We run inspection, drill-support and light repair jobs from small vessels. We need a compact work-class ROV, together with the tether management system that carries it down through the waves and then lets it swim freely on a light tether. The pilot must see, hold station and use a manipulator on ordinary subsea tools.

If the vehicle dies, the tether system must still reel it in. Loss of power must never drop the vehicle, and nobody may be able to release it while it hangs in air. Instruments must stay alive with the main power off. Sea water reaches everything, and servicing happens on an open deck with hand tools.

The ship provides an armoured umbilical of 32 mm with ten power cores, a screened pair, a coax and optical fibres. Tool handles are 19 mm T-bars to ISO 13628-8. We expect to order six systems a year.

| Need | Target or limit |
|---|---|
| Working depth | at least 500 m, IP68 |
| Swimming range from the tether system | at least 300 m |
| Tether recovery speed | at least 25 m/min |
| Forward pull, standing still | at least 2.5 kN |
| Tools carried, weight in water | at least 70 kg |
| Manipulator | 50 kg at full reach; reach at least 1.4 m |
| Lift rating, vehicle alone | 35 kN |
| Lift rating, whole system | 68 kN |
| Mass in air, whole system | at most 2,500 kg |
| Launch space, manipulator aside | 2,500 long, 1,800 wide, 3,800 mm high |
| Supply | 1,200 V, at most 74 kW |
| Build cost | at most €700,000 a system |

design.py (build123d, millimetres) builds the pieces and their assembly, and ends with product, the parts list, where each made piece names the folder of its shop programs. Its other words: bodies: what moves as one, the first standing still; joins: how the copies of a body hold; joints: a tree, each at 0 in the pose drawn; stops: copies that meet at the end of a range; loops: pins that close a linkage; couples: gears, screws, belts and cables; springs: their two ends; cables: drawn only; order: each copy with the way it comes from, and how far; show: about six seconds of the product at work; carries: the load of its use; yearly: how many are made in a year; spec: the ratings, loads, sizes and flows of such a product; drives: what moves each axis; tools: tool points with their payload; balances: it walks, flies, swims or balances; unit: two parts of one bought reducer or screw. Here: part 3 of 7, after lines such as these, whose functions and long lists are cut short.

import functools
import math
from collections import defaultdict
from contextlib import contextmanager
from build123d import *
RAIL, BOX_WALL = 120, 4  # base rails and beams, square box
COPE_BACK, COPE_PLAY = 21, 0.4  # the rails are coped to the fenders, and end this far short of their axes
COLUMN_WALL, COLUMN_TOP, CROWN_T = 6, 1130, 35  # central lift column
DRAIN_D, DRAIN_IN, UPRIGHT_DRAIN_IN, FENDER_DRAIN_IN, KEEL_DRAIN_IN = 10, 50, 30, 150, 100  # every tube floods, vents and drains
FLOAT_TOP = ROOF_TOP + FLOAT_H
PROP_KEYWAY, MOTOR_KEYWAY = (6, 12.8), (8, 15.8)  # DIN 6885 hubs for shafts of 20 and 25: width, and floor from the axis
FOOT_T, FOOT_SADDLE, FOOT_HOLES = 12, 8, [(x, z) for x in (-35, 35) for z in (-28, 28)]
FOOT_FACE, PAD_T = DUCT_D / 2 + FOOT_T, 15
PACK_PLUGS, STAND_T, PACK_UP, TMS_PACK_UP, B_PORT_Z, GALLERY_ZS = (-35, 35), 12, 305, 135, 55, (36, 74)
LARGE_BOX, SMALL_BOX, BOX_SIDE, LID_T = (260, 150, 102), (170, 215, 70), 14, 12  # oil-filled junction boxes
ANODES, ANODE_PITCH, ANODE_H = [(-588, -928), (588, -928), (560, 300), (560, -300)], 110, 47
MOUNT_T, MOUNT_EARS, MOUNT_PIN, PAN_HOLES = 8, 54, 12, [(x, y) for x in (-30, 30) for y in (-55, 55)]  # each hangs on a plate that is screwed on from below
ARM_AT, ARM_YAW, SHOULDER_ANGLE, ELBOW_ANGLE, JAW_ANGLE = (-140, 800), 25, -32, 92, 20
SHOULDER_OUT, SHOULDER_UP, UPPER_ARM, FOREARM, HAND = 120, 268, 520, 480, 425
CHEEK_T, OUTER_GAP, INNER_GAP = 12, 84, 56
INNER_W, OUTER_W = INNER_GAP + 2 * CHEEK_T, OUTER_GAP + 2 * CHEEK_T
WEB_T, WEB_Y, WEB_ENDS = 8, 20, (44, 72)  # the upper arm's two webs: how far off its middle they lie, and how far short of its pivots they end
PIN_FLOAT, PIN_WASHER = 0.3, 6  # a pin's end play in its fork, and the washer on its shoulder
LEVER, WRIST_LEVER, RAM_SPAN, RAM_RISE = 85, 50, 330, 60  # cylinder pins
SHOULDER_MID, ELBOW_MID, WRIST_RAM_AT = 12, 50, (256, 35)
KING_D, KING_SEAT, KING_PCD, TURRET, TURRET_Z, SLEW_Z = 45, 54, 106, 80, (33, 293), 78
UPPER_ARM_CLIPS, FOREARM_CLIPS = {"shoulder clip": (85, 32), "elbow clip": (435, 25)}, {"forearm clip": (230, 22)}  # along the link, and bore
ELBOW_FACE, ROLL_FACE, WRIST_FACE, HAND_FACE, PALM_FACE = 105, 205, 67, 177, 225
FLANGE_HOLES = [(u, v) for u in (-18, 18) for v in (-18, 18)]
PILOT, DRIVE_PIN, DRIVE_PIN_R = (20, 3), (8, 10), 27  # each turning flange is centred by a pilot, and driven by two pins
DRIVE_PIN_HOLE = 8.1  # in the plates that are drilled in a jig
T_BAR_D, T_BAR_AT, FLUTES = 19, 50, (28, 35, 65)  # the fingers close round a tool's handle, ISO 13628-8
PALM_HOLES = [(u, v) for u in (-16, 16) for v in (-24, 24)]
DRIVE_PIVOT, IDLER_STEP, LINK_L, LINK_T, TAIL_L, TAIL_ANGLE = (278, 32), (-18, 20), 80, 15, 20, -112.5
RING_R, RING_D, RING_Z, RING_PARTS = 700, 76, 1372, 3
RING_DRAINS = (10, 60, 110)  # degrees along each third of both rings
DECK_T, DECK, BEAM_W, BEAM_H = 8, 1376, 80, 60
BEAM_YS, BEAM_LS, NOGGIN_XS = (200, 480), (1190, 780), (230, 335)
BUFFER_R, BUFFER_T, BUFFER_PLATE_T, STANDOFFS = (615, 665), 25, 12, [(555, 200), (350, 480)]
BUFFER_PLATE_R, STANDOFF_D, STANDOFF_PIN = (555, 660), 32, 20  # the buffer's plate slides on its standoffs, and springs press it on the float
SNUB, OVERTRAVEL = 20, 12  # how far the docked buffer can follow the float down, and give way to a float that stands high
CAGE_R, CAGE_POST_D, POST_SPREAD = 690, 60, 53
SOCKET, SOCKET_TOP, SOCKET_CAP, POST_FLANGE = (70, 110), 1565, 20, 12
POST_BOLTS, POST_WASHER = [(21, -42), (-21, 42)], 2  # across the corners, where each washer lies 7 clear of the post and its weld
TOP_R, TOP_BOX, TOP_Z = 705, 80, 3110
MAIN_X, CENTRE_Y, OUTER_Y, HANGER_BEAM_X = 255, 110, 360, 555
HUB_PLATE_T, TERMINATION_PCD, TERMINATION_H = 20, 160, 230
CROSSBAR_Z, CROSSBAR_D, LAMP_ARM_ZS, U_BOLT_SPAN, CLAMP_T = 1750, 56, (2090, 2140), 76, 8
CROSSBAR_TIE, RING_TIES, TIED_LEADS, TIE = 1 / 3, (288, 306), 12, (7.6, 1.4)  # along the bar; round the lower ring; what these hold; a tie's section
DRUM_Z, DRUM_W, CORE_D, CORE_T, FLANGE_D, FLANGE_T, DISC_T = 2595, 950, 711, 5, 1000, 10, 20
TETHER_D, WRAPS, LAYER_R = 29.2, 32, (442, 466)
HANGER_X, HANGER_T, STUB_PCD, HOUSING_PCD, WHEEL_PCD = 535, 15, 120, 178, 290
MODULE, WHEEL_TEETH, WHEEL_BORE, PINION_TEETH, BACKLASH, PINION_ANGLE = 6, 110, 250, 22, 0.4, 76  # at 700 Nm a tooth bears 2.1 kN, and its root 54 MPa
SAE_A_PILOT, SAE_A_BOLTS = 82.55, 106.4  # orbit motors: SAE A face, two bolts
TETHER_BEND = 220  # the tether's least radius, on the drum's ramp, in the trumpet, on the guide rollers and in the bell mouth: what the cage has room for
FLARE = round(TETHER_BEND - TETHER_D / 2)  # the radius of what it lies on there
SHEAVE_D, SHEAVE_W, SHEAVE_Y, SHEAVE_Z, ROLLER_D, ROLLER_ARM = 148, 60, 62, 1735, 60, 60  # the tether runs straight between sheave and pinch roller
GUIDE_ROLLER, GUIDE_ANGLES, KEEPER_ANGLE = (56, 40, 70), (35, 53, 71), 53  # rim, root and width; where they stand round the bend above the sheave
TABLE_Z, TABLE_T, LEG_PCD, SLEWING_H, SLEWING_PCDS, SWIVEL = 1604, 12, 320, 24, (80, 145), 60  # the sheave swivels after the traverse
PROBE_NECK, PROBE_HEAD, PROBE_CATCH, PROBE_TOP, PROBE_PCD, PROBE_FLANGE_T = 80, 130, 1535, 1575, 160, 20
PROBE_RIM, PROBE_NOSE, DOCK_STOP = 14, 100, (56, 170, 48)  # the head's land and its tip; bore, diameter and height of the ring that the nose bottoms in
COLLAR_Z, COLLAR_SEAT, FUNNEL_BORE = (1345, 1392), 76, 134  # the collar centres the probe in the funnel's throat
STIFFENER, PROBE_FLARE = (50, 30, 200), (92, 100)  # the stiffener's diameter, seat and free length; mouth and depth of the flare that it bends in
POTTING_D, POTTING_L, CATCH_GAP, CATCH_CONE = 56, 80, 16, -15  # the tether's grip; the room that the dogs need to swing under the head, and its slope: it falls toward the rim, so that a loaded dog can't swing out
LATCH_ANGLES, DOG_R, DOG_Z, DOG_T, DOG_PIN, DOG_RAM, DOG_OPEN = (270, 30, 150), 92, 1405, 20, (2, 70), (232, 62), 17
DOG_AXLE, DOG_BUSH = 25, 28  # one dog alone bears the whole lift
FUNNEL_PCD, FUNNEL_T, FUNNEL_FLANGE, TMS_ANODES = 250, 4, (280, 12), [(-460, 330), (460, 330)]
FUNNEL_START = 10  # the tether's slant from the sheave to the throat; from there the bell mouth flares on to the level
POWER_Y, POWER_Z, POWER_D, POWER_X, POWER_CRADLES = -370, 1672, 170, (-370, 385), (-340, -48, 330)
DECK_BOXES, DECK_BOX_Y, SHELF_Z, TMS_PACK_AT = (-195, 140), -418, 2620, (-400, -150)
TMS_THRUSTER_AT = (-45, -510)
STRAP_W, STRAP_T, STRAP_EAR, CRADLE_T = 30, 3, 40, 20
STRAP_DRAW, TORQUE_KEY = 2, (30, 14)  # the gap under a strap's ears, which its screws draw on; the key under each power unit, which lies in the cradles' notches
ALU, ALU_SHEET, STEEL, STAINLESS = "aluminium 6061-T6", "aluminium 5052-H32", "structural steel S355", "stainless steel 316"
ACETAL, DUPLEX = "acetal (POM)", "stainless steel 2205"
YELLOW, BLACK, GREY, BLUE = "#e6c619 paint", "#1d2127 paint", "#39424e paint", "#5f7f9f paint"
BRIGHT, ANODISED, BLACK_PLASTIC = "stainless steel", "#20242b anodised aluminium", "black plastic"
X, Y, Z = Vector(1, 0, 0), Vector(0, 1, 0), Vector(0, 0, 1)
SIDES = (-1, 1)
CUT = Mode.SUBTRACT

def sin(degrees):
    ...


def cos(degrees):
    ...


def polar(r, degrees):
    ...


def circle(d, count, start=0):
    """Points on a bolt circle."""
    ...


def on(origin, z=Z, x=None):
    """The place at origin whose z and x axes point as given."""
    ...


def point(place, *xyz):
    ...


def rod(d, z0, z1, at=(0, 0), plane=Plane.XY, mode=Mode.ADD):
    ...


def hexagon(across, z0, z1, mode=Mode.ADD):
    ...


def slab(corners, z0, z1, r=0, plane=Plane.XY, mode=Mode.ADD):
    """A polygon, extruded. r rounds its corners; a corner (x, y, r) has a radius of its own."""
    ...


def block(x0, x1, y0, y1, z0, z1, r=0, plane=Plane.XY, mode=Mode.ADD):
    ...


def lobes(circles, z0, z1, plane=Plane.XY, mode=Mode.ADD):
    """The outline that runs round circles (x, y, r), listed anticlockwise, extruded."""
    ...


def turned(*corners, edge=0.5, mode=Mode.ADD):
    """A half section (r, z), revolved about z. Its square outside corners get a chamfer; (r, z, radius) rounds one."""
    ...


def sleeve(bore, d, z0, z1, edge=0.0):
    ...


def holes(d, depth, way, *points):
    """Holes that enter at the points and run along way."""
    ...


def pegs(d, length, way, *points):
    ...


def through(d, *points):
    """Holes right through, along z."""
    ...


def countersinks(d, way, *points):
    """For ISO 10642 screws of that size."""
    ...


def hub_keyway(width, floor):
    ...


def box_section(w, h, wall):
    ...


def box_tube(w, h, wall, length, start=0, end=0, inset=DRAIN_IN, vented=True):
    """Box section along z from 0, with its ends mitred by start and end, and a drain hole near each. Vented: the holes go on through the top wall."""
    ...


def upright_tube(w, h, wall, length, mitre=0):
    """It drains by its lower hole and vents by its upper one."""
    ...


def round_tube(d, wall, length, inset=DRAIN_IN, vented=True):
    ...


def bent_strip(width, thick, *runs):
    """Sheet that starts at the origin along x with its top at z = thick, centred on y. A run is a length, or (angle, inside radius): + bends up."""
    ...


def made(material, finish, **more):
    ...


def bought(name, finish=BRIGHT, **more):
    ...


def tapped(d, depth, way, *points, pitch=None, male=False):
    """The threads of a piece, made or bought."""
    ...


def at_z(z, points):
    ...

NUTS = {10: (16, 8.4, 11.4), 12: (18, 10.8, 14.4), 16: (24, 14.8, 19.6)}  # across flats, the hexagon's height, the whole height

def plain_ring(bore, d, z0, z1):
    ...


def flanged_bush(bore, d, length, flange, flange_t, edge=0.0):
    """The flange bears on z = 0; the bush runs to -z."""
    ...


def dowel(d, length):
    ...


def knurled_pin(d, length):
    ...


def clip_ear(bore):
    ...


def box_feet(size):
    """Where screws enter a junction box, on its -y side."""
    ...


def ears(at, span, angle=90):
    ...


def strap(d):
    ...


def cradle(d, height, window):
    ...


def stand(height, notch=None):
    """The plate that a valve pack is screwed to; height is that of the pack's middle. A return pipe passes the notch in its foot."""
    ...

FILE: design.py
@made(ALU, ANODISED)
def make_mount_plate():
    with BuildPart() as part:
        block(-MOUNT_EARS - 10, MOUNT_EARS + 10, -18, 18, 0, MOUNT_T, 10)
        countersinks(8, -Z, (0, 0, MOUNT_T))
        through(9, *ears((0, 0), MOUNT_EARS, 0))
        through(3, (0, MOUNT_PIN))
    return part.part


@knurled_pin(3, 12)
def make_mount_pin():
    return dowel(3, 12)


@made(ALU, ANODISED)
def make_pan_plate():
    x, y = (reach + 12 for reach in PAN_HOLES[-1])
    with BuildPart() as part:
        block(-x, x, -y, y, 0, MOUNT_T, 12)
        countersinks(8, -Z, *at_z(MOUNT_T, FLANGE_HOLES))
        through(9, *PAN_HOLES)
    return part.part


def rotary_case(d, length):
    """The fixed part of a rotary actuator: screwed on from behind z = 0, with its ports toward +y."""
    with BuildPart() as part:
        turned((0, 0), (d / 2, 0), (d / 2, length), (15.1, length), (15.1, length - 20), (26, length - 20), (26, 24), (0, 24), edge=0)
        holes(8, 18, Z, *at_z(0, FLANGE_HOLES))
        pegs(12, 18, Y, *[(s * 10, d / 2 - 6, 14) for s in SIDES])
    return part.part


def register(z, way, pins=90, mode=Mode.ADD):
    """A flange's pilot and its two drive pins, which stand on z and lie at the angle pins; or the sockets for them."""
    play, deeper = (0, 0.5) if mode == CUT else (0.03, 0)
    for (d, length), points in ((PILOT, [(0, 0)]), (DRIVE_PIN, circle(2 * DRIVE_PIN_R, 2, pins))):
        (holes if mode == CUT else pegs)(d - play, length + deeper, way, *at_z(z, points))


def flange_holes():
    """In a plate that a rotary actuator's case or output is screwed to."""
    through(9, *FLANGE_HOLES)
    through(PILOT[0], (0, 0))
    through(DRIVE_PIN_HOLE, *circle(2 * DRIVE_PIN_R, 2))


def rotary_output(length, face, screw, pattern):
    with BuildPart() as part:
        turned((0, 24.5), (25.5, 24.5), (25.5, length - 20.2), (15, length - 20.2), (15, length + 0.3), (35, length + 0.3), (35, face), (0, face), edge=0)
        holes(screw, face - length, -Z, *at_z(face, pattern))
    return part.part


ROTATOR, ROTATOR_L, ROTATOR_FACE = "oil-filled subsea servo rotator: worm gear motor with potentiometer, 50 Nm, 24 V 1.5 A", 96, 110
BACK_THREADS = tapped(8, 18, Z, *at_z(0, FLANGE_HOLES))


@bought(ROTATOR, ANODISED, material=ALU, grams=1900, threads=BACK_THREADS)
def make_rotator():
    return rotary_case(80, ROTATOR_L)


@bought(ROTATOR, material=STAINLESS, grams=700, threads=tapped(8, 13, -Z, *at_z(ROTATOR_FACE, FLANGE_HOLES)))
def make_rotator_output():
    return rotary_output(ROTATOR_L, ROTATOR_FACE, 8, FLANGE_HOLES)


YOKE_T, YOKE_RUNS, YOKE_PAN, YOKE_TILT = 6, (110, (90, 10), 125), 36, 100


@made(ALU_SHEET, ANODISED)
def make_pan_yoke():
    with BuildPart() as part:
        bent_strip(72, YOKE_T, *YOKE_RUNS)
        through(9, *[(YOKE_PAN + u, v) for u, v in FLANGE_HOLES])
        holes(9, YOKE_T, X, *[(120, u, YOKE_TILT + v) for u, v in FLANGE_HOLES])
    return part.part


TILT_RUNS, TILT_AXIS, TILT_CAMERA = (70, (90, 10), 70), 32, 62


@made(ALU_SHEET, ANODISED)
def make_tilt_bracket():
    with BuildPart() as part:
        bent_strip(64, YOKE_T, *TILT_RUNS)
        through(9, *[(TILT_AXIS + u, v) for u, v in FLANGE_HOLES])
        holes(9, YOKE_T, X, (80, 0, TILT_CAMERA))
    return part.part


# ================================================================ arm: in a link's frame x runs outward, y up and z along its pins
SHOULDER_LUG = polar(LEVER, SHOULDER_MID - 90)
ELBOW_LUG = polar(LEVER, 90 - ELBOW_MID)
SHOULDER_RAM_AT, ELBOW_RAM_AT = (RAM_SPAN, -RAM_RISE), (UPPER_ARM - RAM_SPAN, RAM_RISE)
SLEW_ANCHOR, SLEW_LUG, ANCHOR_POST, ANCHOR_EYE = (-RAM_RISE, -RAM_SPAN), (-LEVER, 0), 80, 44
ARM_RAM, WRIST_RAM = (40, 25, 269.5, 121), (32, 20, 185, 78)  # bore, rod, closed length, stroke


def ram_barrel(bore, rod_d, closed, stroke):
    with BuildPart() as part:
        rod(32, 0.5 - OUTER_GAP / 2, OUTER_GAP / 2 - 0.5)
        pegs(bore + 10, closed - 40, X, (12, 0, 0))
        block(30, 66, 0, bore / 2 + 22, -20, 20, 4)  # pilot check valves
        pegs(12, 12, Y, *ram_ports(bore, 0))
        holes(bore, stroke + 20, X, (26, 0, 0))
        holes(rod_d + 0.1, closed, X, (30, 0, 0))
        through(16, (0, 0))
    return part.part


def ram_ports(bore, out=12):
    return [(48, bore / 2 + 22 + out, s * 10) for s in SIDES]


def ram_rod(bore, rod_d, closed, stroke):
    with BuildPart() as part:
        rod(32, 0.5 - INNER_GAP / 2, INNER_GAP / 2 - 0.5)
        pegs(rod_d, closed - 40, -X, (-9, 0, 0))
        pegs(bore - 0.1, 20, X, (26 - closed, 0, 0))
        through(16, (0, 0))
    return part.part


ARM_RAM_NAME = "subsea hydraulic cylinder 40/25 x 121, cross-tube ends for 16 mm pins, pilot checks, cross-port reliefs and cushioned ends, 180 bar"
WRIST_RAM_NAME = "subsea hydraulic cylinder 32/20 x 78, cross-tube ends for 16 mm pins, pilot checks, cross-port reliefs and cushioned ends, 180 bar"


@bought(ARM_RAM_NAME, ANODISED, material=ALU, grams=1500)
def make_arm_ram_barrel():
    return ram_barrel(*ARM_RAM)


@bought(ARM_RAM_NAME, "chrome", material=STAINLESS, grams=1250)
def make_arm_ram_rod():
    return ram_rod(*ARM_RAM)


@bought(WRIST_RAM_NAME, ANODISED, material=ALU, grams=900)
def make_wrist_ram_barrel():
    return ram_barrel(*WRIST_RAM)


@bought(WRIST_RAM_NAME, "chrome", material=STAINLESS, grams=700)
def make_wrist_ram_rod():
    return ram_rod(*WRIST_RAM)


def shoulder_pin(d, grip, thread):
    """The head bears on z = 0. The shank is a little longer than the grip: the lock nut draws a heavy washer onto its shoulder, and leaves the fork free."""
    r, shank = d / 2 - 0.03, -grip - PIN_FLOAT
    nut = shank - PIN_WASHER
    end = nut - math.ceil(NUTS[thread][2] + 1)
    with BuildPart() as part:
        turned((0, 5), (d / 2 + 4, 5), (d / 2 + 4, 0), (r, 0), (r, shank), (thread / 2 - 1.5, shank), (thread / 2 - 1.5, nut + 2), (thread / 2, nut + 2), (thread / 2, end), (0, end), edge=0.3)
        for s in SIDES:
            block(s * (d / 2 + 1.5), s * d, -d, d, 0, 5, mode=CUT)
    return part.part


@made(STAINLESS, BRIGHT)
def make_pivot_pin():
    return shoulder_pin(20, OUTER_W, 16)


@made(DUPLEX, BRIGHT)
def make_barrel_pin():
    return shoulder_pin(16, OUTER_W, 12)


@made(DUPLEX, BRIGHT)
def make_rod_pin():
    return shoulder_pin(16, INNER_W, 12)


@knurled_pin(16, INNER_W)
def make_wrist_pin():
    return dowel(16, INNER_W)


KING_TOP, KING_FLANGE, SEAT_DEPTH = TURRET_Z[1] + 3.3, 19, 38


@made(STAINLESS, BRIGHT)
def make_king_pin():
    with BuildPart() as part:
        turned((0, 0), (66, 0), (66, KING_FLANGE), (32, KING_FLANGE), (32, TURRET_Z[0] - 3), (KING_D / 2 - 0.05, TURRET_Z[0] - 3), (KING_D / 2 - 0.05, KING_TOP), (0, KING_TOP), edge=1)
        through(11, *circle(KING_PCD, 6))
        holes(12, 32, -Z, (0, 0, KING_TOP))
    return part.part


@made(ACETAL, "white plastic")
def make_king_bush():
    return flanged_bush(KING_D + 0.2, KING_SEAT + 0.06, 40, 66, 3, edge=0.5)


@made(STAINLESS, BRIGHT)
def make_king_cap():
    with BuildPart() as part:
        sleeve(13.5, 66, 0, 8, edge=0.5)
    return part.part


@made(ALU, GREY)
def make_turret():
    low, high = TURRET_Z
    with BuildPart() as part:
        rod(TURRET - 2, low, high)
        block(-TURRET / 2, TURRET / 2, -TURRET / 2, TURRET / 2, SLEW_Z + INNER_W / 2, high)
        through(48, (0, 0))
        holes(KING_SEAT, SEAT_DEPTH, Z, (0, 0, low))
        holes(KING_SEAT, SEAT_DEPTH, -Z, (0, 0, high))
    return part.part


@made(ALU, GREY)
def make_slew_lever():
    with BuildPart() as part:
        lobes([(0, 0, 52), (*SLEW_LUG, 22)], 0, CHEEK_T)
        through(TURRET - 1.9, (0, 0))
        through(16, SLEW_LUG)
    return part.part

@made(ALU, BLACK)
def make_slew_anchor():
    """A length of channel on a stub, its back on y = 0."""
    with BuildPart() as part:
        block(-OUTER_W / 2, OUTER_W / 2, 0, 66, -30, 30)
        block(-OUTER_GAP / 2, OUTER_GAP / 2, CHEEK_T, 66, -30, 30, mode=CUT)
        holes(16, OUTER_W, X, (-OUTER_W / 2, ANCHOR_EYE, 0))
    return part.part


@made(ALU, BLACK)
def make_anchor_post():
    with BuildPart() as part:
        upright_tube(ANCHOR_POST, ANCHOR_POST, COLUMN_WALL, SLEW_Z + OUTER_W / 2 + 10)
    return part.part


@made(ALU, GREY)
def make_shoulder_cheek():
    back = TURRET / 2 - SHOULDER_OUT
    with BuildPart() as part:
        lobes([(0, 0, 34), (back - 10, 10, 10), (back - 10, -105, 10), (*SHOULDER_LUG, 22)], 0, CHEEK_T)
        block(back - 30, back, -200, 200, 0, CHEEK_T, mode=CUT)
        through(23, (0, 0))
        through(16, SHOULDER_LUG)
    return part.part


@made(ALU, GREY)
def make_upper_arm_plate():
    (ex, ey), (sx, sy) = ELBOW_RAM_AT, SHOULDER_RAM_AT
    with BuildPart() as part:
        slab([(-36, -36, 35), (sx - 130, -36, 60), (sx - 20, sy - 26, 25), (sx + 25, sy - 26, 25), (sx + 70, -36, 30), (UPPER_ARM + 36, -36, 35),
              (UPPER_ARM + 36, 36, 35), (ex + 130, 36, 60), (ex + 20, ey + 26, 25), (ex - 25, ey + 26, 25), (ex - 70, 36, 30), (-36, 36, 35)], 0, CHEEK_T)
        through(20, (0, 0), (UPPER_ARM, 0))
        through(16, ELBOW_RAM_AT, SHOULDER_RAM_AT)
        through(6, *[(x, 0) for x, _ in UPPER_ARM_CLIPS.values()])
    return part.part


@made(ALU, GREY)
def make_upper_arm_web():
    """Two close the side plates to a box, which floods by its ends. Each stands further back where a cheek's lug swings past."""
    with BuildPart() as part:
        block(WEB_ENDS[0], UPPER_ARM - WEB_ENDS[1], -OUTER_GAP / 2, OUTER_GAP / 2, 0, WEB_T)
    return part.part


@made(ALU, GREY)
def make_elbow_cheek():
    front = ELBOW_FACE - CHEEK_T
    with BuildPart() as part:
        lobes([(0, 0, 34), (front + 10, -32, 10), (front + 10, 36, 10), (*ELBOW_LUG, 22)], 0, CHEEK_T)
        block(front, front + 30, -200, 200, 0, CHEEK_T, mode=CUT)
        through(23, (0, 0))
        through(16, ELBOW_LUG)
    return part.part


@made(ALU, GREY)
def make_actuator_flange():
    with BuildPart() as part:
        block(-42, 42, -INNER_W / 2, INNER_W / 2, 0, CHEEK_T, 3)
        flange_holes()
    return part.part


ROLL = "hydraulic vane actuator 270 degrees with pilot checks and cross-port reliefs, piloted flanges with two drive pins, 300 Nm at 180 bar"
ROLL_L = ROLL_FACE - ELBOW_FACE


@bought(ROLL, ANODISED, material=ALU, grams=1800, threads=BACK_THREADS)
def make_roll_actuator():
    with BuildPart() as part:
        add(rotary_case(78, ROLL_L - 16))
        register(0, -Z)
    return part.part


@bought(ROLL, material=STAINLESS, grams=1100, threads=tapped(8, 15.7, -Z, *at_z(ROLL_L, FLANGE_HOLES)))
def make_roll_output():
    with BuildPart() as part:
        add(rotary_output(ROLL_L - 16, ROLL_L, 8, FLANGE_HOLES))
        register(ROLL_L, Z)
    return part.part


@made(ALU, "#5a6e85 paint")
def make_forearm_plate():
    with BuildPart() as part:
        slab([(135, -42), (200, -66), (365, -88), (FOREARM + 32, -32, 28), (FOREARM + 32, 28, 28), (FOREARM - 22, 34), (380, 84), (200, 66), (135, 42)], 0, CHEEK_T, 12)
        with BuildSketch():
            with Locations(*[(222 + 38 * k, -24) for k in range(6)]):
                SlotOverall(64, 14, rotation=55)
        extrude(amount=CHEEK_T, mode=CUT)
        through(20, (FOREARM, 0))
        through(16, WRIST_RAM_AT)
        through(6, *[(x, clip_ear(bore)) for x, bore in FOREARM_CLIPS.values()])
    return part.part


@made(ALU, GREY)
def make_forearm_bulkhead():
    with BuildPart() as part:
        block(-60, 60, -OUTER_GAP / 2, OUTER_GAP / 2, 0, CHEEK_T)
        flange_holes()
    return part.part


@made(ALU, GREY)
def make_wrist_cheek():
    front = WRIST_FACE - CHEEK_T
    with BuildPart() as part:
        lobes([(0, 0, 26), (front + 10, -30, 10), (front + 10, 30, 10), (0, WRIST_LEVER, 18)], 0, CHEEK_T)
        block(front, front + 30, -200, 200, 0, CHEEK_T, mode=CUT)
        through(23, (0, 0))
        through(16, (0, WRIST_LEVER))
    return part.part


WRIST_MOTOR = "hydraulic gerotor wrist motor 50 cm3 with rotary union and pilot checks, piloted flanges with two drive pins, 108 Nm"
WRIST_L, OUTPUT_HOLES = HAND_FACE - WRIST_FACE, [(v, u) for u, v in PALM_HOLES]


@bought(WRIST_MOTOR, ANODISED, material=ALU, grams=1900, threads=BACK_THREADS)
def make_wrist_motor():
    with BuildPart() as part:
        add(rotary_case(72, WRIST_L - 13))
        pegs(12, 18, -Y, *[(s * 10, -30, 14) for s in SIDES])  # to the jaws, through the union
        register(0, -Z)
    return part.part


@bought(WRIST_MOTOR, material=STAINLESS, grams=1000, threads=tapped(6, 12.7, -Z, *at_z(WRIST_L, OUTPUT_HOLES)))
def make_wrist_output():
    with BuildPart() as part:
        add(rotary_output(WRIST_L - 13, WRIST_L, 6, OUTPUT_HOLES))
        register(WRIST_L, Z)
    return part.part


JAW_RAM = "compact hydraulic cylinder 25/12 x 22, face ported, piloted flanges with two drive pins, pilot check, 180 bar"
JAW_RAM_L = PALM_FACE - HAND_FACE
TAIL_AT = Vector(DRIVE_PIVOT) + Vector(polar(TAIL_L, JAW_ANGLE + TAIL_ANGLE))
CROSSHEAD_BACK = TAIL_AT.X - 19


@bought(JAW_RAM, material=STAINLESS, grams=1100)
def make_jaw_cylinder():
    with BuildPart() as part:
        turned((0, 0), (35, 0), (35, JAW_RAM_L), (6.05, JAW_RAM_L), (6.05, 38), (12.5, 38), (12.5, 6), (0, 6), edge=0)
        through(6.6, *PALM_HOLES)
        register(0, Z, 0, CUT)
        register(JAW_RAM_L, Z, 0)
        rod(12.1, JAW_RAM_L, JAW_RAM_L + PILOT[1], mode=CUT)
    return part.part


@bought(JAW_RAM, "chrome", material=STAINLESS, grams=90, threads=tapped(8, 9, Z, (0, 0, CROSSHEAD_BACK - HAND_FACE), male=True))
def make_jaw_piston():
    end = CROSSHEAD_BACK - HAND_FACE
    with BuildPart() as part:
        turned((0, 16), (12.45, 16), (12.45, 26), (6, 26), (6, end), (4, end), (4, end + 9), (0, end + 9), edge=0)
    return part.part


IDLER_PIVOT = (DRIVE_PIVOT[0] + IDLER_STEP[0], DRIVE_PIVOT[1] + IDLER_STEP[1])
JAW_GAP, JAW_W, PALM_T, FINGER_SLOT = LINK_T + 1, 32, 12, 12
RIB_SLOT, RIB_SLOT_FROM, RIB_PLAY = 10, 242, 0.05  # the crosshead's ribs run in the palm's cheeks, and keep side loads off the piston rod


@made(ALU, "#5a6e85 anodised aluminium")
def make_palm():
    with BuildPart() as part:
        slab([(PALM_FACE + PALM_T, -63, 0), (272, -63), (290, -38), (290, 38), (272, 63), (PALM_FACE + PALM_T, 63, 0)], -JAW_W / 2, JAW_W / 2, 8)
        block(PALM_FACE + PALM_T, 300, -70, 70, -JAW_GAP / 2, JAW_GAP / 2, mode=CUT)
        with BuildSketch(), Locations((300, 0)):
            SlotOverall(2 * (300 - RIB_SLOT_FROM), RIB_SLOT)
        extrude(amount=JAW_W, both=True, mode=CUT)
        block(PALM_FACE, PALM_FACE + PALM_T, -63, 63, -32, 32)
        holes(6.6, PALM_T, X, *[(PALM_FACE, u, v) for u, v in PALM_HOLES])
        holes(13, PALM_T, X, (PALM_FACE, 0, 0))
        holes(PILOT[0], PILOT[1] + 1, X, (PALM_FACE, 0, 0))
        holes(DRIVE_PIN[0], PALM_T, X, *[(PALM_FACE, s * DRIVE_PIN_R, 0) for s in SIDES])
        through(8, *[(x, s * y) for x, y in (DRIVE_PIVOT, IDLER_PIVOT) for s in SIDES])
    return part.part


@made(STAINLESS, BRIGHT)
def make_crosshead():
    """Its two notches take the drive links' tails; x = 0 is their middle."""
    rib = (RIB_SLOT - RIB_PLAY) / 2
    with BuildPart() as part:
        block(-19, 16, -16, 16, -LINK_T / 2, LINK_T / 2)
        block(-19, 16, -rib, rib, 1 - JAW_W / 2, JAW_W / 2 - 1)
        for s in SIDES:
            slab([(-6.1, s * 20, 0), (-6.1, s * rib), (6.1, s * rib), (6.1, s * 20, 0)], -LINK_T, LINK_T, 3.5, mode=CUT)
        holes(8, 13, X, (-19, 0, 0))
    return part.part


@made(STAINLESS, BRIGHT)
def make_drive_link():
    with BuildPart() as part:
        lobes([(0, 0, 9), (LINK_L, 0, 8)], 0, LINK_T)
        lobes([(0, 0, 8), (*polar(TAIL_L, TAIL_ANGLE), 3.2)], 0, LINK_T)
        rod(12, 0, LINK_T, polar(TAIL_L, TAIL_ANGLE))
        through(8.1, (0, 0), (LINK_L, 0))
    return part.part


@made(STAINLESS, BRIGHT)
def make_idler_link():
    with BuildPart() as part:
        with BuildSketch(), Locations((LINK_L / 2, 0)):
            SlotCenterToCenter(LINK_L, 16)
        extrude(amount=LINK_T)
        through(8.1, (0, 0), (LINK_L, 0))
    return part.part


JAW_SHUT = -5
JAW_FACE = -DRIVE_PIVOT[1] - LINK_L * sin(JAW_SHUT) + 0.2


@made(STAINLESS, BRIGHT)
def make_finger():
    """The origin is the drive link's pin."""
    tip = 72
    with BuildPart() as part:
        slab([(-10, -10), (10, -12, 8), (24, JAW_FACE, 0), (tip, JAW_FACE, 0), (tip, JAW_FACE + 9), (-14, 32), (-30, 26), (-28, 10)], -JAW_W / 2, JAW_W / 2, 4)
        block(-40, FINGER_SLOT, -40, 40, -JAW_GAP / 2, JAW_GAP / 2, mode=CUT)
        through(8, (0, 0), IDLER_STEP)
        through(T_BAR_D, (T_BAR_AT, JAW_FACE - 3))
        through(7, *[(x, JAW_FACE - 2) for x in FLUTES])
    return part.part


@knurled_pin(8, JAW_W)
def make_jaw_pin():
    return dowel(8, JAW_W)


# ================================================================ TMS base: a welded steel ring and deck
DECK_UNDER = DECK - DECK_T
BEAM_UNDER = DECK_UNDER - BEAM_H
BUFFER_TOP = FLOAT_TOP + 2 * BUFFER_T
DECK_BOX_PLACES = [on((x, DECK_BOX_Y, DECK + LARGE_BOX[1] / 2), -Y, X) for x in DECK_BOXES]


def ring_part(section, radius):
    """A third of a ring, rolled; the three are butt welded."""
    revolve(Plane.XZ * Pos(radius, 0) * section, Axis.Z, 360 / RING_PARTS)


def flood_holes(radius):
    """Through a hollow ring's top and bottom, between the posts."""
    through(DRAIN_D, *[polar(radius, angle) for angle in RING_DRAINS])


@made(STEEL, YELLOW)
def make_lower_ring():
    with BuildPart() as part:
        with BuildSketch(mode=Mode.PRIVATE) as section:
            Circle(RING_D / 2)
            Circle(RING_D / 2 - 4, mode=CUT)
        ring_part(section.sketch, RING_R)
        flood_holes(RING_R)
    return part.part


@made(STEEL, YELLOW)
def make_deck():
    with BuildPart() as part:
        rod(2 * RING_R - RING_D, 0, DECK_T)
        through(PROBE_HEAD + 10, (0, 0))
        for s in SIDES:
            block(s * 300, s * 590, -40, 90, 0, DECK_T, 40, mode=CUT)
            block(s * 60, s * 420, 260, 420, 0, DECK_T, 40, mode=CUT)
            block(s * 80, s * 300, -385, -260, 0, DECK_T, 40, mode=CUT)
            block(-220, 220, s * 545, s * 600, 0, DECK_T, 25, mode=CUT)
        for angle in RING_TIES:  # the ties pass round the ring through these
            block(RING_R - RING_D / 2 - 12, RING_R, -7, 7, 0, DECK_T, 3, Plane.XY.rotated((0, 0, angle)), CUT)
        through(8, *[p for at in TMS_ANODES for p in ears(at, ANODE_PITCH / 2)])
        through(9, *circle(FUNNEL_PCD, 6), *[point(place, *p) for place in DECK_BOX_PLACES for p in box_feet(LARGE_BOX)])
    return part.part


def deck_beam(length):
    """The beams are open at their ends; the sea's pressure gets into the noggins by their drains."""
    with BuildPart() as part:
        box_tube(BEAM_W, BEAM_H, BOX_WALL, length, vented=False)
    return part.part


@made(STEEL, YELLOW)
def make_inner_beam():
    return deck_beam(BEAM_LS[0])


@made(STEEL, YELLOW)
def make_outer_beam():
    return deck_beam(BEAM_LS[1])


@made(STEEL, YELLOW)
def make_inner_noggin():
    return deck_beam(2 * BEAM_YS[0] - BEAM_W)


@made(STEEL, YELLOW)
def make_outer_noggin():
    return deck_beam(BEAM_YS[1] - BEAM_YS[0] - BEAM_W)


BUFFER_SPRING_L = BEAM_UNDER - BUFFER_TOP - BUFFER_PLATE_T
STANDOFF_L, STANDOFF_END = BUFFER_SPRING_L - OVERTRAVEL, -OVERTRAVEL - BUFFER_PLATE_T - SNUB
STANDOFF_POINTS = [(sx * x, sy * y) for x, y in STANDOFFS for sx in SIDES for sy in SIDES]


@made(STAINLESS, BRIGHT)
def make_standoff():
    """Its shoulder, on z = 0, is the stop for the buffer's plate."""
    with BuildPart() as part:
        turned((0, STANDOFF_END), (STANDOFF_PIN / 2, STANDOFF_END), (STANDOFF_PIN / 2, 0), (STANDOFF_D / 2, 0), (STANDOFF_D / 2, STANDOFF_L), (0, STANDOFF_L))
        holes(8, 22, Z, (0, 0, STANDOFF_END))
    return part.part


@made("stainless steel 304", BRIGHT)
def make_buffer_spring():
    """The eight press with 0.6 kN, and 0.9 at the end of the overtravel, which the drum overcomes as it hauls the vehicle in."""
    return plain_ring(36.5, 43.5, 0, BUFFER_SPRING_L)


@made(STEEL, "#6d8399 paint")
def make_buffer_plate():
    with BuildPart() as part:
        sleeve(2 * BUFFER_PLATE_R[0], 2 * BUFFER_PLATE_R[1], 0, BUFFER_PLATE_T)
        through(STANDOFF_PIN + 3, *STANDOFF_POINTS)
    return part.part


@made("rubber CR", "black rubber")
def make_buffer():
    """A third of one layer; two layers are bonded under the plate."""
    with BuildPart() as part:
        with BuildSketch(mode=Mode.PRIVATE) as section:
            Rectangle(BUFFER_R[1] - BUFFER_R[0], BUFFER_T, align=(Align.MIN, Align.MIN))
        ring_part(section.sketch, BUFFER_R[0])
    return part.part


def bell_mouth(angle, off=0):
    """The point (r, z) of the funnel's flare that slants by angle, or that far off it, toward the tether."""
    return FUNNEL_BORE / 2 + FLARE * cos(FUNNEL_START) - (FLARE + off) * cos(angle), FLARE * sin(FUNNEL_START) - (FLARE + off) * sin(angle)


@made(STAINLESS, BRIGHT)
def make_funnel():
    """A spun bell mouth: it leads the probe in, and the tether out to any side. Its throat lies one thickness under the deck."""
    inside, outside = ([bell_mouth(angle, off) for angle in (FUNNEL_START, 45, 90)] for off in (0, -FUNNEL_T))
    land = FUNNEL_T * (1 - sin(FUNNEL_START)) / cos(FUNNEL_START)
    with BuildPart() as part:
        with BuildSketch(Plane.XZ):
            with BuildLine():
                ThreePointArc(*inside)
                Line(inside[-1], outside[-1])
                ThreePointArc(*outside)
                Polyline(outside[0], (FUNNEL_BORE / 2 + land, FUNNEL_T), (FUNNEL_BORE / 2, FUNNEL_T), inside[0])
            make_face()
        revolve(axis=Axis.Z)
    return part.part


@made(STAINLESS, BRIGHT)
def make_funnel_flange():
    """Its bore sits on the bell's taper, which leaves a vee for the weld."""
    d, t = FUNNEL_FLANGE
    slant = math.degrees(math.asin((FLARE * sin(FUNNEL_START) + t - FUNNEL_T) / (FLARE - FUNNEL_T)))
    with BuildPart() as part:
        sleeve(math.ceil(20 * bell_mouth(slant, -FUNNEL_T)[0]) / 10, d, 0, t)
        through(8, *circle(FUNNEL_PCD, 6))
    return part.part


COPE_D, COPE_X = RING_D + 2.2, RING_R - CAGE_R - 1.1


@made(STEEL, YELLOW)
def make_socket():
    """The rectangular foot of a post, coped to the ring; z = 0 is the ring's middle."""
    with BuildPart() as part:
        extrude(Pos(0, 0, 8) * box_section(*SOCKET, BOX_WALL), SOCKET_TOP - RING_Z - 8)
        holes(COPE_D, 200, Y, (COPE_X, -100, 0))
        holes(DRAIN_D, BOX_WALL, X, (-SOCKET[0] / 2, 0, RING_D / 2 + 4))
    return part.part


def post_plate(thick, hole):
    with BuildPart() as part:
        block(-SOCKET[0] / 2, SOCKET[0] / 2, -SOCKET[1] / 2, SOCKET[1] / 2, 0, thick, 8)
        through(hole, *POST_BOLTS)
        through(24, (0, 0))
    return part.part


@made(STEEL, YELLOW)
def make_socket_cap():
    return post_plate(SOCKET_CAP, 12)


@made(STEEL, GREY)
def make_power_cradle():
    return cradle(POWER_D, POWER_Z - DECK, 140)


@made(STAINLESS, BRIGHT)
def make_power_strap():
    return strap(POWER_D)


POWER_PORTS = [(s * 30, 0, -22) for s in SIDES]
POWER_GLAND, POWER_DRAIN = (0, 45, -22), (0, -45, -22)


@bought("oil-filled power unit 7.5 kW, 1200 V three-phase, 21 L/min at 180 bar, with torque key, thermal protector, relief valve and compensated reservoir", BLACK, material=ALU, grams=48000)
def make_tms_power_unit():
    length = POWER_X[1] - POWER_X[0]
    with BuildPart() as part:
        turned((0, 0), (POWER_D / 2, 0), (POWER_D / 2, length, 30), (0, length), edge=3)
        for x in (POWER_CRADLES[0] - STRAP_W / 2 - 8, POWER_CRADLES[-1] + STRAP_W / 2):
            rod(POWER_D + 12, x - POWER_X[0], x - POWER_X[0] + 8)
        block(-TORQUE_KEY[0] / 2, TORQUE_KEY[0] / 2, -POWER_D / 2 - TORQUE_KEY[1], 5 - POWER_D / 2, 15, 60)
        pegs(24, 22, Z, *POWER_PORTS, POWER_GLAND, POWER_DRAIN)
    return part.part


@made(STEEL, GREY)
def make_tms_valve_stand():
    return stand(TMS_PACK_UP)


# ================================================================ latch: in a dog's frame x points outward, y up, z along its pin
LATCH_W, LATCH_RAIL_T, SENSOR_AT = DOG_T + 21.5, 10, (52, 0)  # the dog's tail covers the switch only when it is fully shut
DOG_RAM_L = math.dist(DOG_PIN, DOG_RAM)
DOG_RAM_NAME = "single-acting pull cylinder 20/16 x 25, eye for a 16 mm pin, 180 bar"
DOG_RAM_FRONT, CLEVIS_L, CLEVIS_SLOT = 92, 42, 22


@made(STEEL, YELLOW)
def make_latch_rail():
    foot, (x, y) = DECK - DOG_Z, DOG_RAM
    with BuildPart() as part:
        slab([(-22, foot, 0), (x + 30, foot, 0), (x + 17, y + 17, 12), (x - 17, y + 17, 12), (x - 22, 22), (50, 22), (30, 44), (-22, 44)], 0, LATCH_RAIL_T, 10)
        through(DOG_AXLE, (0, 0))
        through(16, DOG_RAM)
        through(8, SENSOR_AT)
    return part.part


@made(STAINLESS, BRIGHT)
def make_dog():
    """A strut that leans in under the probe's head, so that the load draws it in."""
    tip, top = PROBE_NECK / 2 + 2 - DOG_R, PROBE_CATCH - CATCH_GAP - DOG_Z
    with BuildPart() as part:
        slab([(-24, -24, 23), (14, -24, 12), (60, -9, 4), (60, 4, 3), (26, 4, 10), (18, 78, 14), (tip + 24, top + 24 * math.tan(math.radians(CATCH_CONE)), 3), (tip, top, 2), (tip, top - 16), (-24, 20, 30)], 0, DOG_T, 6)
        through(DOG_BUSH, (0, 0))
        through(10.1, DOG_PIN)
    return part.part


@bought("composite bush 25 x 28 x 20", "bronze", material="phosphor bronze")
def make_dog_bush():
    return plain_ring(DOG_AXLE + 0.05, DOG_BUSH, 0, DOG_T)


@made(STAINLESS, BRIGHT)
def make_dog_pin():
    return shoulder_pin(DOG_AXLE, LATCH_W, 16)


@made(STAINLESS, BRIGHT)
def make_latch_pin():
    return shoulder_pin(16, LATCH_W, 12)


@bought(DOG_RAM_NAME, material=STAINLESS, grams=520)
def make_latch_cylinder():
    with BuildPart() as part:
        lobes([(0, 0, 14), (28, 0, 10)], -DOG_T / 2, DOG_T / 2)
        pegs(36, DOG_RAM_FRONT - 26, X, (26, 0, 0))
        pegs(12, 18, -Y, (76, -14, 0))
        holes(20, 37, X, (39, 0, 0))
        holes(16.1, 60, X, (60, 0, 0))
        through(16, (0, 0))
    return part.part


@bought(DOG_RAM_NAME, "chrome", material=STAINLESS, grams=210, threads=tapped(12, 14, X, (DOG_RAM_L - CLEVIS_L, 0, 0), male=True))
def make_latch_piston():
    with BuildPart() as part:
        pegs(19.9, 12, X, (62, 0, 0))
        pegs(16, DOG_RAM_L - CLEVIS_L - 70, X, (70, 0, 0))
        pegs(12, 14, X, (DOG_RAM_L - CLEVIS_L, 0, 0))
    return part.part


@made(STAINLESS, BRIGHT)
def make_dog_clevis():
    with BuildPart() as part:
        block(-CLEVIS_L, 11, -17, 17, -18, 18)
        block(-CLEVIS_SLOT, 11, -17, 17, -DOG_T / 2 - 0.5, DOG_T / 2 + 0.5, mode=CUT)
        through(10, (0, 0))
        holes(12, 20, X, (-CLEVIS_L, 0, 0))
    return part.part


@knurled_pin(10, 36)
def make_clevis_pin():
    return dowel(10, 36)


DOG_SPRING_L = round(DOG_RAM_L - CLEVIS_L - DOG_RAM_FRONT, 1)


@made("stainless steel 304", BRIGHT)
def make_dog_spring():
    return plain_ring(22, 30, 0, DOG_SPRING_L)


@bought("subsea proximity switch M8x1, range 4 mm, 24 V", material=STAINLESS, grams=20, threads=tapped(8, 9, -Z, (0, 0, 0), pitch=1, male=True))
def make_proximity_switch():
    with BuildPart() as part:
        rod(8, -9, 34)
        hexagon(13, 0, 4)
    return part.part


@bought("subsea proximity switch M12x1 with lock nut, range 8 mm, 24 V", material=STAINLESS, grams=45, threads=tapped(12, 21, -Z, (0, 0, 0), pitch=1, male=True))
def make_payout_counter():
    with BuildPart() as part:
        rod(12, -21, 34)
        hexagon(17, 0, 4)
    return part.part


# ================================================================ drive sheave and pinch roller: in their frame z runs along the drum
SHEAVE_PLATE_X, SHEAVE_PLATE_T = 36, 12
SHEAVE_ROOT = SHEAVE_Y - TETHER_D / 2  # the radius at which the groove drives the tether
ROLLER_Y = SHEAVE_Y - SHEAVE_D / 2 - ROLLER_D / 2
PINCH_SPRING_Z, PINCH_SPRING_L, PINCH_HALF, PINCH_SHANK = SHEAVE_Z + 70, 60, 18, 13
LUG_Y = ROLLER_Y - PINCH_HALF - PINCH_SPRING_L + 8
ORBIT_HOLES, ORBIT_FLANGE = circle(SAE_A_BOLTS, 2), 13
TABLE_LEGS, SLEWING_Z = circle(LEG_PCD, 3, 90), TABLE_Z + TABLE_T
INNER_BOLTS, OUTER_BOLTS = circle(SLEWING_PCDS[0], 4, 45), circle(SLEWING_PCDS[1], 6)
TURNTABLE_TOP = SLEWING_Z + SLEWING_H + TABLE_T


def round_the_bend(angle, out=0):
    """A point on the tether's bend above the sheave, or that far outside it."""
    return TETHER_BEND - (TETHER_BEND + out) * cos(angle), SHEAVE_Z + (TETHER_BEND + out) * sin(angle)


ROLLER_OFF, ROLLER_GROOVE = (TETHER_D + GUIDE_ROLLER[1]) / 2, 15.5
GUIDE_ROLLERS = [round_the_bend(angle, -ROLLER_OFF) for angle in GUIDE_ANGLES] + [round_the_bend(KEEPER_ANGLE, ROLLER_OFF + 2)]  # the last keeps a slack tether in the groove


def orbit_ports(length):
    return [(s * 22, 0, length + 16) for s in SIDES]


def orbit_motor(length):
    """The flange bears on z = 0; the shaft points to -z."""
    with BuildPart() as part:
        lobes([(-SAE_A_BOLTS / 2, 0, 13), (0, -38, 12), (SAE_A_BOLTS / 2, 0, 13), (0, 38, 12)], 0, ORBIT_FLANGE)
        rod(SAE_A_PILOT - 0.05, -6, 0)
        rod(84, ORBIT_FLANGE, length)
        pegs(16, 16, -Z, *orbit_ports(length))
        holes(13.5, ORBIT_FLANGE, Z, *at_z(0, ORBIT_HOLES))
        holes(32.2, 76, Z, (0, 0, -6))
    return part.part


def orbit_shaft():
    with BuildPart() as part:
        rod(32, -18, 69)
        rod(25, -49.5, -18)
        block(0, 15.5, -4, 4, -47, -20)  # key 8 x 7
        holes(8, 22, Z, (0, 0, -49.5))
    return part.part


SHAFT_END = tapped(8, 22, Z, (0, 0, -49.5))
SHEAVE_MOTOR = "hydraulic orbit motor 32 cm3 with cross-port relief valve, SAE A, 80 Nm"
DRUM_MOTOR = "hydraulic orbit motor 80 cm3 with spring brake and counterbalance valve, SAE A, 190 Nm"
SHEAVE_MOTOR_L, DRUM_MOTOR_L = 120, 150


@bought(SHEAVE_MOTOR, BLACK, material="cast iron", grams=4400)
def make_sheave_motor():
    return orbit_motor(SHEAVE_MOTOR_L)


@bought(SHEAVE_MOTOR, material=STAINLESS, grams=670, threads=SHAFT_END)
def make_sheave_motor_shaft():
    return orbit_shaft()


@bought(DRUM_MOTOR, BLACK, material="cast iron", grams=6400)
def make_drum_motor():
    return orbit_motor(DRUM_MOTOR_L)


@bought(DRUM_MOTOR, material=STAINLESS, grams=670, threads=SHAFT_END)
def make_drum_motor_shaft():
    return orbit_shaft()


@made(STEEL, YELLOW)
def make_table_leg():
    with BuildPart() as part:
        rod(32, 0, TABLE_Z - DECK)
        holes(12, 26, -Z, (0, 0, TABLE_Z - DECK))
    return part.part


@made(STEEL, YELLOW)
def make_swivel_table():
    with BuildPart() as part:
        lobes([(*leg, 24) for leg in TABLE_LEGS], 0, TABLE_T)
        through(90, (0, 0))
        through(13.5, *TABLE_LEGS)
        through(6.6, *OUTER_BOLTS)
    return part.part


@made(ACETAL, "white plastic")
def make_dock_stop():
    """Hangs under the table, from z = 0. The probe's nose bottoms in its cone, which sets the head's height over the dogs wherever the float stands."""
    (bore, d, height), nose = DOCK_STOP, PROBE_TOP - TABLE_Z
    slope = (PROBE_HEAD - PROBE_NOSE) / 2 / (PROBE_TOP - PROBE_CATCH - PROBE_RIM)
    cone = [(PROBE_NOSE / 2 + slope * (nose - z), z) for z in (-height, nose + 3)]
    with BuildPart() as part:
        turned((bore / 2, 0, 5), (d / 2, 0), (d / 2, -height), *cone, (bore / 2 + 5, nose + 3), edge=1)
        through(6.6, *OUTER_BOLTS)
    return part.part


SLEWING_RING = "polymer slewing ring bearing 60 x 160 x 24, 316, tilting moment 800 Nm"


@bought(SLEWING_RING, material=STAINLESS, threads=tapped(6, 18, Z, *at_z(0, OUTER_BOLTS)))
def make_slewing_outer():
    with BuildPart() as part:
        turned((55, 0), (80, 0), (80, SLEWING_H - 2), (55, SLEWING_H - 2), (55, 16), (64, 16), (64, 6), (55, 6), edge=0)
        holes(6, 18, Z, *at_z(0, OUTER_BOLTS))
    return part.part


@bought(SLEWING_RING, material=STAINLESS, threads=tapped(6, 18, -Z, *at_z(SLEWING_H, INNER_BOLTS)))
def make_slewing_inner():
    with BuildPart() as part:
        turned((30, 1), (54.9, 1), (54.9, 6.1), (63.9, 6.1), (63.9, 15.9), (54.9, 15.9), (54.9, SLEWING_H), (30, SLEWING_H), edge=0)
        holes(6, 18, -Z, *at_z(SLEWING_H, INNER_BOLTS))
    return part.part


@made(STEEL, YELLOW)
def make_turntable():
    with BuildPart() as part:
        block(-56, 56, -95, 142, 0, TABLE_T, 8)
        through(STIFFENER[0] + 4, (0, 0))
        through(6.6, *INNER_BOLTS)
    return part.part


@made(STEEL, YELLOW)
def make_sheave_bracket():
    """Drawn from the turntable, at the tether's line."""
    up = SHEAVE_Z - TURNTABLE_TOP
    with BuildPart() as part:
        slab([(ROLLER_Y - 32, 0, 0), (136, 0, 0), (136, up + 70), (190, up + 200), (50, up + 232), (-10, up + 100), (LUG_Y - 12, up + 100, 5), (LUG_Y - 12, up + 30)], 0, SHEAVE_PLATE_T, 20)
        through(SAE_A_PILOT + 0.3, (SHEAVE_Y, up))
        through(12, *[(SHEAVE_Y + x, up + y) for x, y in ORBIT_HOLES])
        through(PINCH_SHANK, (ROLLER_Y, up - ROLLER_ARM), *[(y, z - TURNTABLE_TOP) for y, z in GUIDE_ROLLERS])
    return part.part


@made(STEEL, YELLOW)
def make_spring_lug():
    with BuildPart() as part:
        slab([(-24, -24), (SHEAVE_PLATE_X, -24, 0), (SHEAVE_PLATE_X, 24, 0), (-24, 24)], 0, 12, 8)
        holes(27, 4, -Z, (0, 0, 12))
    return part.part


@made(ALU, ANODISED)
def make_sheave():
    r, w, groove = SHEAVE_D / 2, SHEAVE_W / 2, TETHER_D / 2 + 0.4
    with BuildPart() as part:
        turned((12.5, w), (r, w), (r, groove), (SHEAVE_Y - groove, groove, groove - 2), (SHEAVE_Y - groove, -groove, groove - 2), (r, -groove), (r, -w), (30, -w), (30, w - 32), (12.5, w - 32), edge=1)
        hub_keyway(*MOTOR_KEYWAY)
    return part.part


@made(ACETAL, "white plastic")
def make_guide_roller():
    """Its groove has the tether's own round."""
    r, root, w = (size / 2 for size in GUIDE_ROLLER)
    with BuildPart() as part:
        sleeve(16.2, 2 * r, -w, w, edge=1)
        with BuildSketch(Plane.XZ), Locations((root + ROLLER_GROOVE, 0)):
            SlotCenterToCenter(3, 2 * ROLLER_GROOVE, rotation=90)
        revolve(axis=Axis.Z, mode=CUT)
    return part.part


@made(ALU, ANODISED)
def make_pinch_arm():
    """The origin is its pivot; y runs up to the roller."""
    with BuildPart() as part:
        block(-PINCH_HALF, PINCH_HALF, -14, ROLLER_ARM + 90, -35, 35)
        block(ROLLER_ARM - ROLLER_D / 2 - 8, ROLLER_ARM + ROLLER_D / 2 + 8, -23, 23, -30, 30, 7, Plane.YZ, CUT)
        through(16.05, (0, 0))
        through(16, (0, ROLLER_ARM))
        holes(27, 4, X, (-PINCH_HALF, ROLLER_ARM + PINCH_SPRING_Z - SHEAVE_Z, 0))
    return part.part


@made(STAINLESS, BRIGHT)
def make_pinch_pivot():
    """Its shoulder is drawn onto the bracket, so that the arm, or a guide roller, stays free."""
    shoulder = -SHEAVE_PLATE_X - 35.5
    with BuildPart() as part:
        turned((0, 5), (12, 5), (12, 0), (7.97, 0), (7.97, shoulder), (PINCH_SHANK / 2 - 0.03, shoulder), (PINCH_SHANK / 2 - 0.03, shoulder - 7.5), (4.5, shoulder - 7.5), (4.5, shoulder - 11.5), (6, shoulder - 11.5),
               (6, shoulder - 28), (0, shoulder - 28))
        for s in SIDES:
            block(s * 9.5, s * 16, -16, 16, 0, 5, mode=CUT)
    return part.part


@knurled_pin(16, 70)
def make_roller_axle():
    return dowel(16, 70)


@made(ACETAL, "white plastic")
def make_pinch_roller():
    with BuildPart() as part:
        sleeve(16.2, ROLLER_D, -22.5, 22.5, edge=1)
    return part.part


@made("stainless steel 304", BRIGHT)
def make_pinch_spring():
    return plain_ring(18, 26, 0, PINCH_SPRING_L)


# ================================================================ TMS cage: posts, top frame and hangers, welded
POST_FOOT = SOCKET_TOP + SOCKET_CAP + POST_FLANGE
TOP_INSIDE = TOP_R - TOP_BOX / 2
HANGER_FACE = HANGER_X + HANGER_T
PINION_AT = polar(MODULE * (WHEEL_TEETH + PINION_TEETH) / 2, PINION_ANGLE)
POST_X, POST_ACROSS = polar(CAGE_R, 90 - POST_SPREAD)


@made(STEEL, YELLOW)
def make_post_flange():
    return post_plate(POST_FLANGE, 13.5)


@bought("washer ISO 7092 13 x 20 x 2, A4", material=STAINLESS)
def make_post_washer():
    return plain_ring(13, 20, 0, POST_WASHER)


@made(STEEL, YELLOW)
def make_cage_post():
    with BuildPart() as part:
        round_tube(CAGE_POST_D, 5, TOP_Z - POST_FOOT, UPRIGHT_DRAIN_IN, vented=False)
    return part.part


CROSSBAR_L = 2 * CAGE_R * sin(POST_SPREAD / 2)


@made(STEEL, YELLOW)
def make_crossbar():
    with BuildPart() as part:
        round_tube(CROSSBAR_D, 4, CROSSBAR_L - CAGE_POST_D - 2 * CLAMP_T)
    return part.part


@made(STEEL, YELLOW)
def make_clamp_plate():
    with BuildPart() as part:
        block(-U_BOLT_SPAN / 2 - 14, U_BOLT_SPAN / 2 + 14, -32, 32, 0, CLAMP_T, 12)
        through(11, *circle(U_BOLT_SPAN, 2))
    return part.part


U_BOLT_TIP = CAGE_POST_D / 2 + CLAMP_T + 16

@bought("U-bolt DIN 3570 M10 for 2 inch pipe, A4", material=STAINLESS, threads=tapped(10, 26, -Z, *at_z(U_BOLT_TIP, circle(U_BOLT_SPAN, 2)), male=True))
def make_u_bolt():
    """The post runs along y through the origin."""
    r, centre = U_BOLT_SPAN / 2, U_BOLT_SPAN / 2 - 5 - CAGE_POST_D / 2
    with BuildPart() as part:
        with BuildSketch(Plane.XY.offset(centre)), Locations((r, 0)):
            Circle(5)
        revolve(axis=Axis((0, 0, centre), Y), revolution_arc=180)
        pegs(10, U_BOLT_TIP - centre, Z, *at_z(centre, circle(U_BOLT_SPAN, 2)))
    return part.part


@made(STEEL, YELLOW)
def make_top_ring():
    with BuildPart() as part:
        ring_part(box_section(TOP_BOX, TOP_BOX, BOX_WALL), TOP_R)
        flood_holes(TOP_R)
    return part.part


def to_ring(offset):
    """For a beam that far from the middle: where its centre line meets the top ring, and its mitre there."""
    near, far = (math.sqrt(TOP_INSIDE ** 2 - (offset + s * TOP_BOX / 2) ** 2) for s in SIDES)
    return (near + far) / 2, math.degrees(math.atan((near - far) / TOP_BOX))


def top_beam(length, start=0, end=0, wall=BOX_WALL):
    with BuildPart() as part:
        box_tube(TOP_BOX, TOP_BOX, wall, length, start, end)
    return part.part


@made(STEEL, YELLOW)
def make_main_beam():
    """The whole stack hangs from the middle of these two."""
    half, mitre = to_ring(MAIN_X)
    return top_beam(2 * half, mitre, -mitre, COLUMN_WALL)


@made(STEEL, YELLOW)
def make_hanger_beam():
    half, mitre = to_ring(HANGER_BEAM_X)
    return top_beam(2 * half, mitre, -mitre)


@made(STEEL, YELLOW)
def make_centre_beam():
    return top_beam(2 * MAIN_X - TOP_BOX)


@made(STEEL, YELLOW)
def make_side_beam():
    return top_beam(HANGER_BEAM_X - MAIN_X - TOP_BOX)


@made(STEEL, YELLOW)
def make_hub_plate():
    with BuildPart() as part:
        block(-150, 150, -CENTRE_Y - 25, CENTRE_Y + 25, 0, HUB_PLATE_T, 20)
        through(70, (0, 0))
        through(16, *circle(TERMINATION_PCD, 6))
    return part.part


@made(STAINLESS, BRIGHT)
def make_termination():
    """The umbilical's armour is splayed and potted in its cone."""
    with BuildPart() as part:
        turned((34, 0), (100, 0), (100, 24), (58, 24, 6), (58, 120), (36, TERMINATION_H), (17, TERMINATION_H), (17, 110), edge=1)
        through(17.5, *circle(TERMINATION_PCD, 6))
    return part.part


@made(STEEL, YELLOW)
def make_thruster_pad():
    with BuildPart() as part:
        block(TOP_BOX / 2 - MAIN_X, MAIN_X - TOP_BOX / 2, -60, 60, 0, PAD_T)
        countersinks(10, -Z, *[(TMS_THRUSTER_AT[0] + v, u, PAD_T) for u, v in FOOT_HOLES])
    return part.part


def hanger(window):
    """Drawn about the drum's axis; x is the cage's y. window: where that ends, at its foot and its top."""
    top = TOP_Z - DRUM_Z
    slab([(-260, top, 0), (-115, 60, 200), (-115, -115, 100), (115, -115, 100), (235, 130, 60), (260, top, 0)], 0, HANGER_T)
    slab([(-150, top - 60), (-70, 260), (window[0], 260), (window[1], top - 60)], 0, HANGER_T, 30, mode=CUT)
    through(155, (0, 0))
    through(12, *circle(HOUSING_PCD, 4, 45))


@made(STEEL, GREY)
def make_hanger():
    with BuildPart() as part:
        hanger((70, 150))
    return part.part


COUNTER_AT, COUNTER_HOLE = polar(WHEEL_PCD / 2, 125), 24  # the payout counter sees six holes in the wheel
MOTOR_HOLES = [(PINION_AT[0] + x, PINION_AT[1] + y) for x, y in circle(SAE_A_BOLTS, 2, PINION_ANGLE)]


@made(STEEL, GREY)
def make_motor_hanger():
    with BuildPart() as part:
        hanger((10, 10))
        through(SAE_A_PILOT + 0.3, PINION_AT)
        through(12, *MOTOR_HOLES)
        through(12, COUNTER_AT)
    return part.part


@made(STEEL, GREY)
def make_gusset():
    with BuildPart() as part:
        slab([(0, 0, 0), (0, -385, 0), (22, -385, 0), (45, -130, 220), (160, -14, 0), (160, 0, 0)], 0, 12)
    return part.part


SMALL_BOX_PLACE = on((-28, -565, SHELF_Z + SMALL_BOX[1] / 2), -Y, X)
BOTTLE_AT = (-200, -590)


@made(STEEL, BLACK)
def make_shelf():
    """Notched round its post."""
    edge = 4 - CAGE_R
    with BuildPart() as part:
        slab([(-218, -606), (-110, -606), (-44, edge, 4), (44, edge, 4), (44, -555), (-85, -555), (-110, -574), (-218, -574)], 0, 8, 8)
        through(CAGE_POST_D + COPE_PLAY, (0, -CAGE_R))
        through(9, BOTTLE_AT, *[point(SMALL_BOX_PLACE, *p) for p in box_feet(SMALL_BOX)])
    return part.part


@bought("acoustic beacon with battery, 30 kHz", BLACK_PLASTIC, material=ACETAL, grams=1300, threads=tapped(8, 18, Z, (0, 0, 0)))
def make_transponder():
    with BuildPart() as part:
        turned((0, 0), (22, 0), (22, 30), (40, 45), (40, 150), (20, 170), (20, 190), (0, 190), edge=0)
        for z in (75, 110):
            rod(88, z, z + 12)
        holes(8, 18, Z, (0, 0, 0))
    return part.part


LAMP_ARM_AT = (125, -70)


@made(STEEL, "#8c9bab paint")
def make_lamp_arm():
    with BuildPart() as part:
        slab([(0, 25, 0), (0, -25, 0), (LAMP_ARM_AT[0] + 8, LAMP_ARM_AT[1] - 32), (LAMP_ARM_AT[0] + 30, LAMP_ARM_AT[1] + 8)], 0, 8, 14)
        through(9, LAMP_ARM_AT)
    return part.part


# ================================================================ drum: z along its axis
RAMP_W, RAMP_ANGLE, CORE_NOTCH = 40, 135, 35  # by the port flange the tether sinks through a notch of so many degrees in the core, on a ramp
CLEAT_AT, CLEAT_HOLES, CAN_AT, CAN_HOLES = 60, [(0, -27), (0, 27)], 185, [(-25, 0), (25, 0)]  # along the straight that follows the ramp
RAMP = Pos(FLARE - CORE_D / 2, 0, -DRUM_W / 2) * Rot(0, 0, 180)
CLEAT, CAN = (RAMP * Rot(0, 0, RAMP_ANGLE) * Pos(TETHER_BEND, along, 0) * Rot(0, 0, 90) for along in (CLEAT_AT, CAN_AT))
ANCHOR_SCREWS = [point(Rot(0, 180, 0) * place, *at, 0) for place, points in ((CLEAT, CLEAT_HOLES), (CAN, CAN_HOLES)) for at in points]
FLANGE_WINDOW, FLANGE_WINDOW_PCD = 150, 520


@made(ALU_SHEET, GREY)
def make_drum_core():
    with BuildPart() as part:
        sleeve(CORE_D - 2 * CORE_T, CORE_D, -DRUM_W / 2, DRUM_W / 2)
        slab([(0, 0), polar(CORE_D, 180), polar(CORE_D, 180 + CORE_NOTCH)], -DRUM_W / 2, RAMP_W - DRUM_W / 2, mode=CUT)
    return part.part


@made(ALU_SHEET, GREY)
def make_tether_ramp():
    """Goes on from the core's skin, without a step, and curls inward."""
    with BuildPart() as part:
        with BuildSketch(Plane.XZ), Locations((FLARE, 0)):
            Rectangle(CORE_T, RAMP_W, align=(Align.MAX, Align.MIN))
        revolve(axis=Axis.Z, revolution_arc=RAMP_ANGLE)
    return part.part
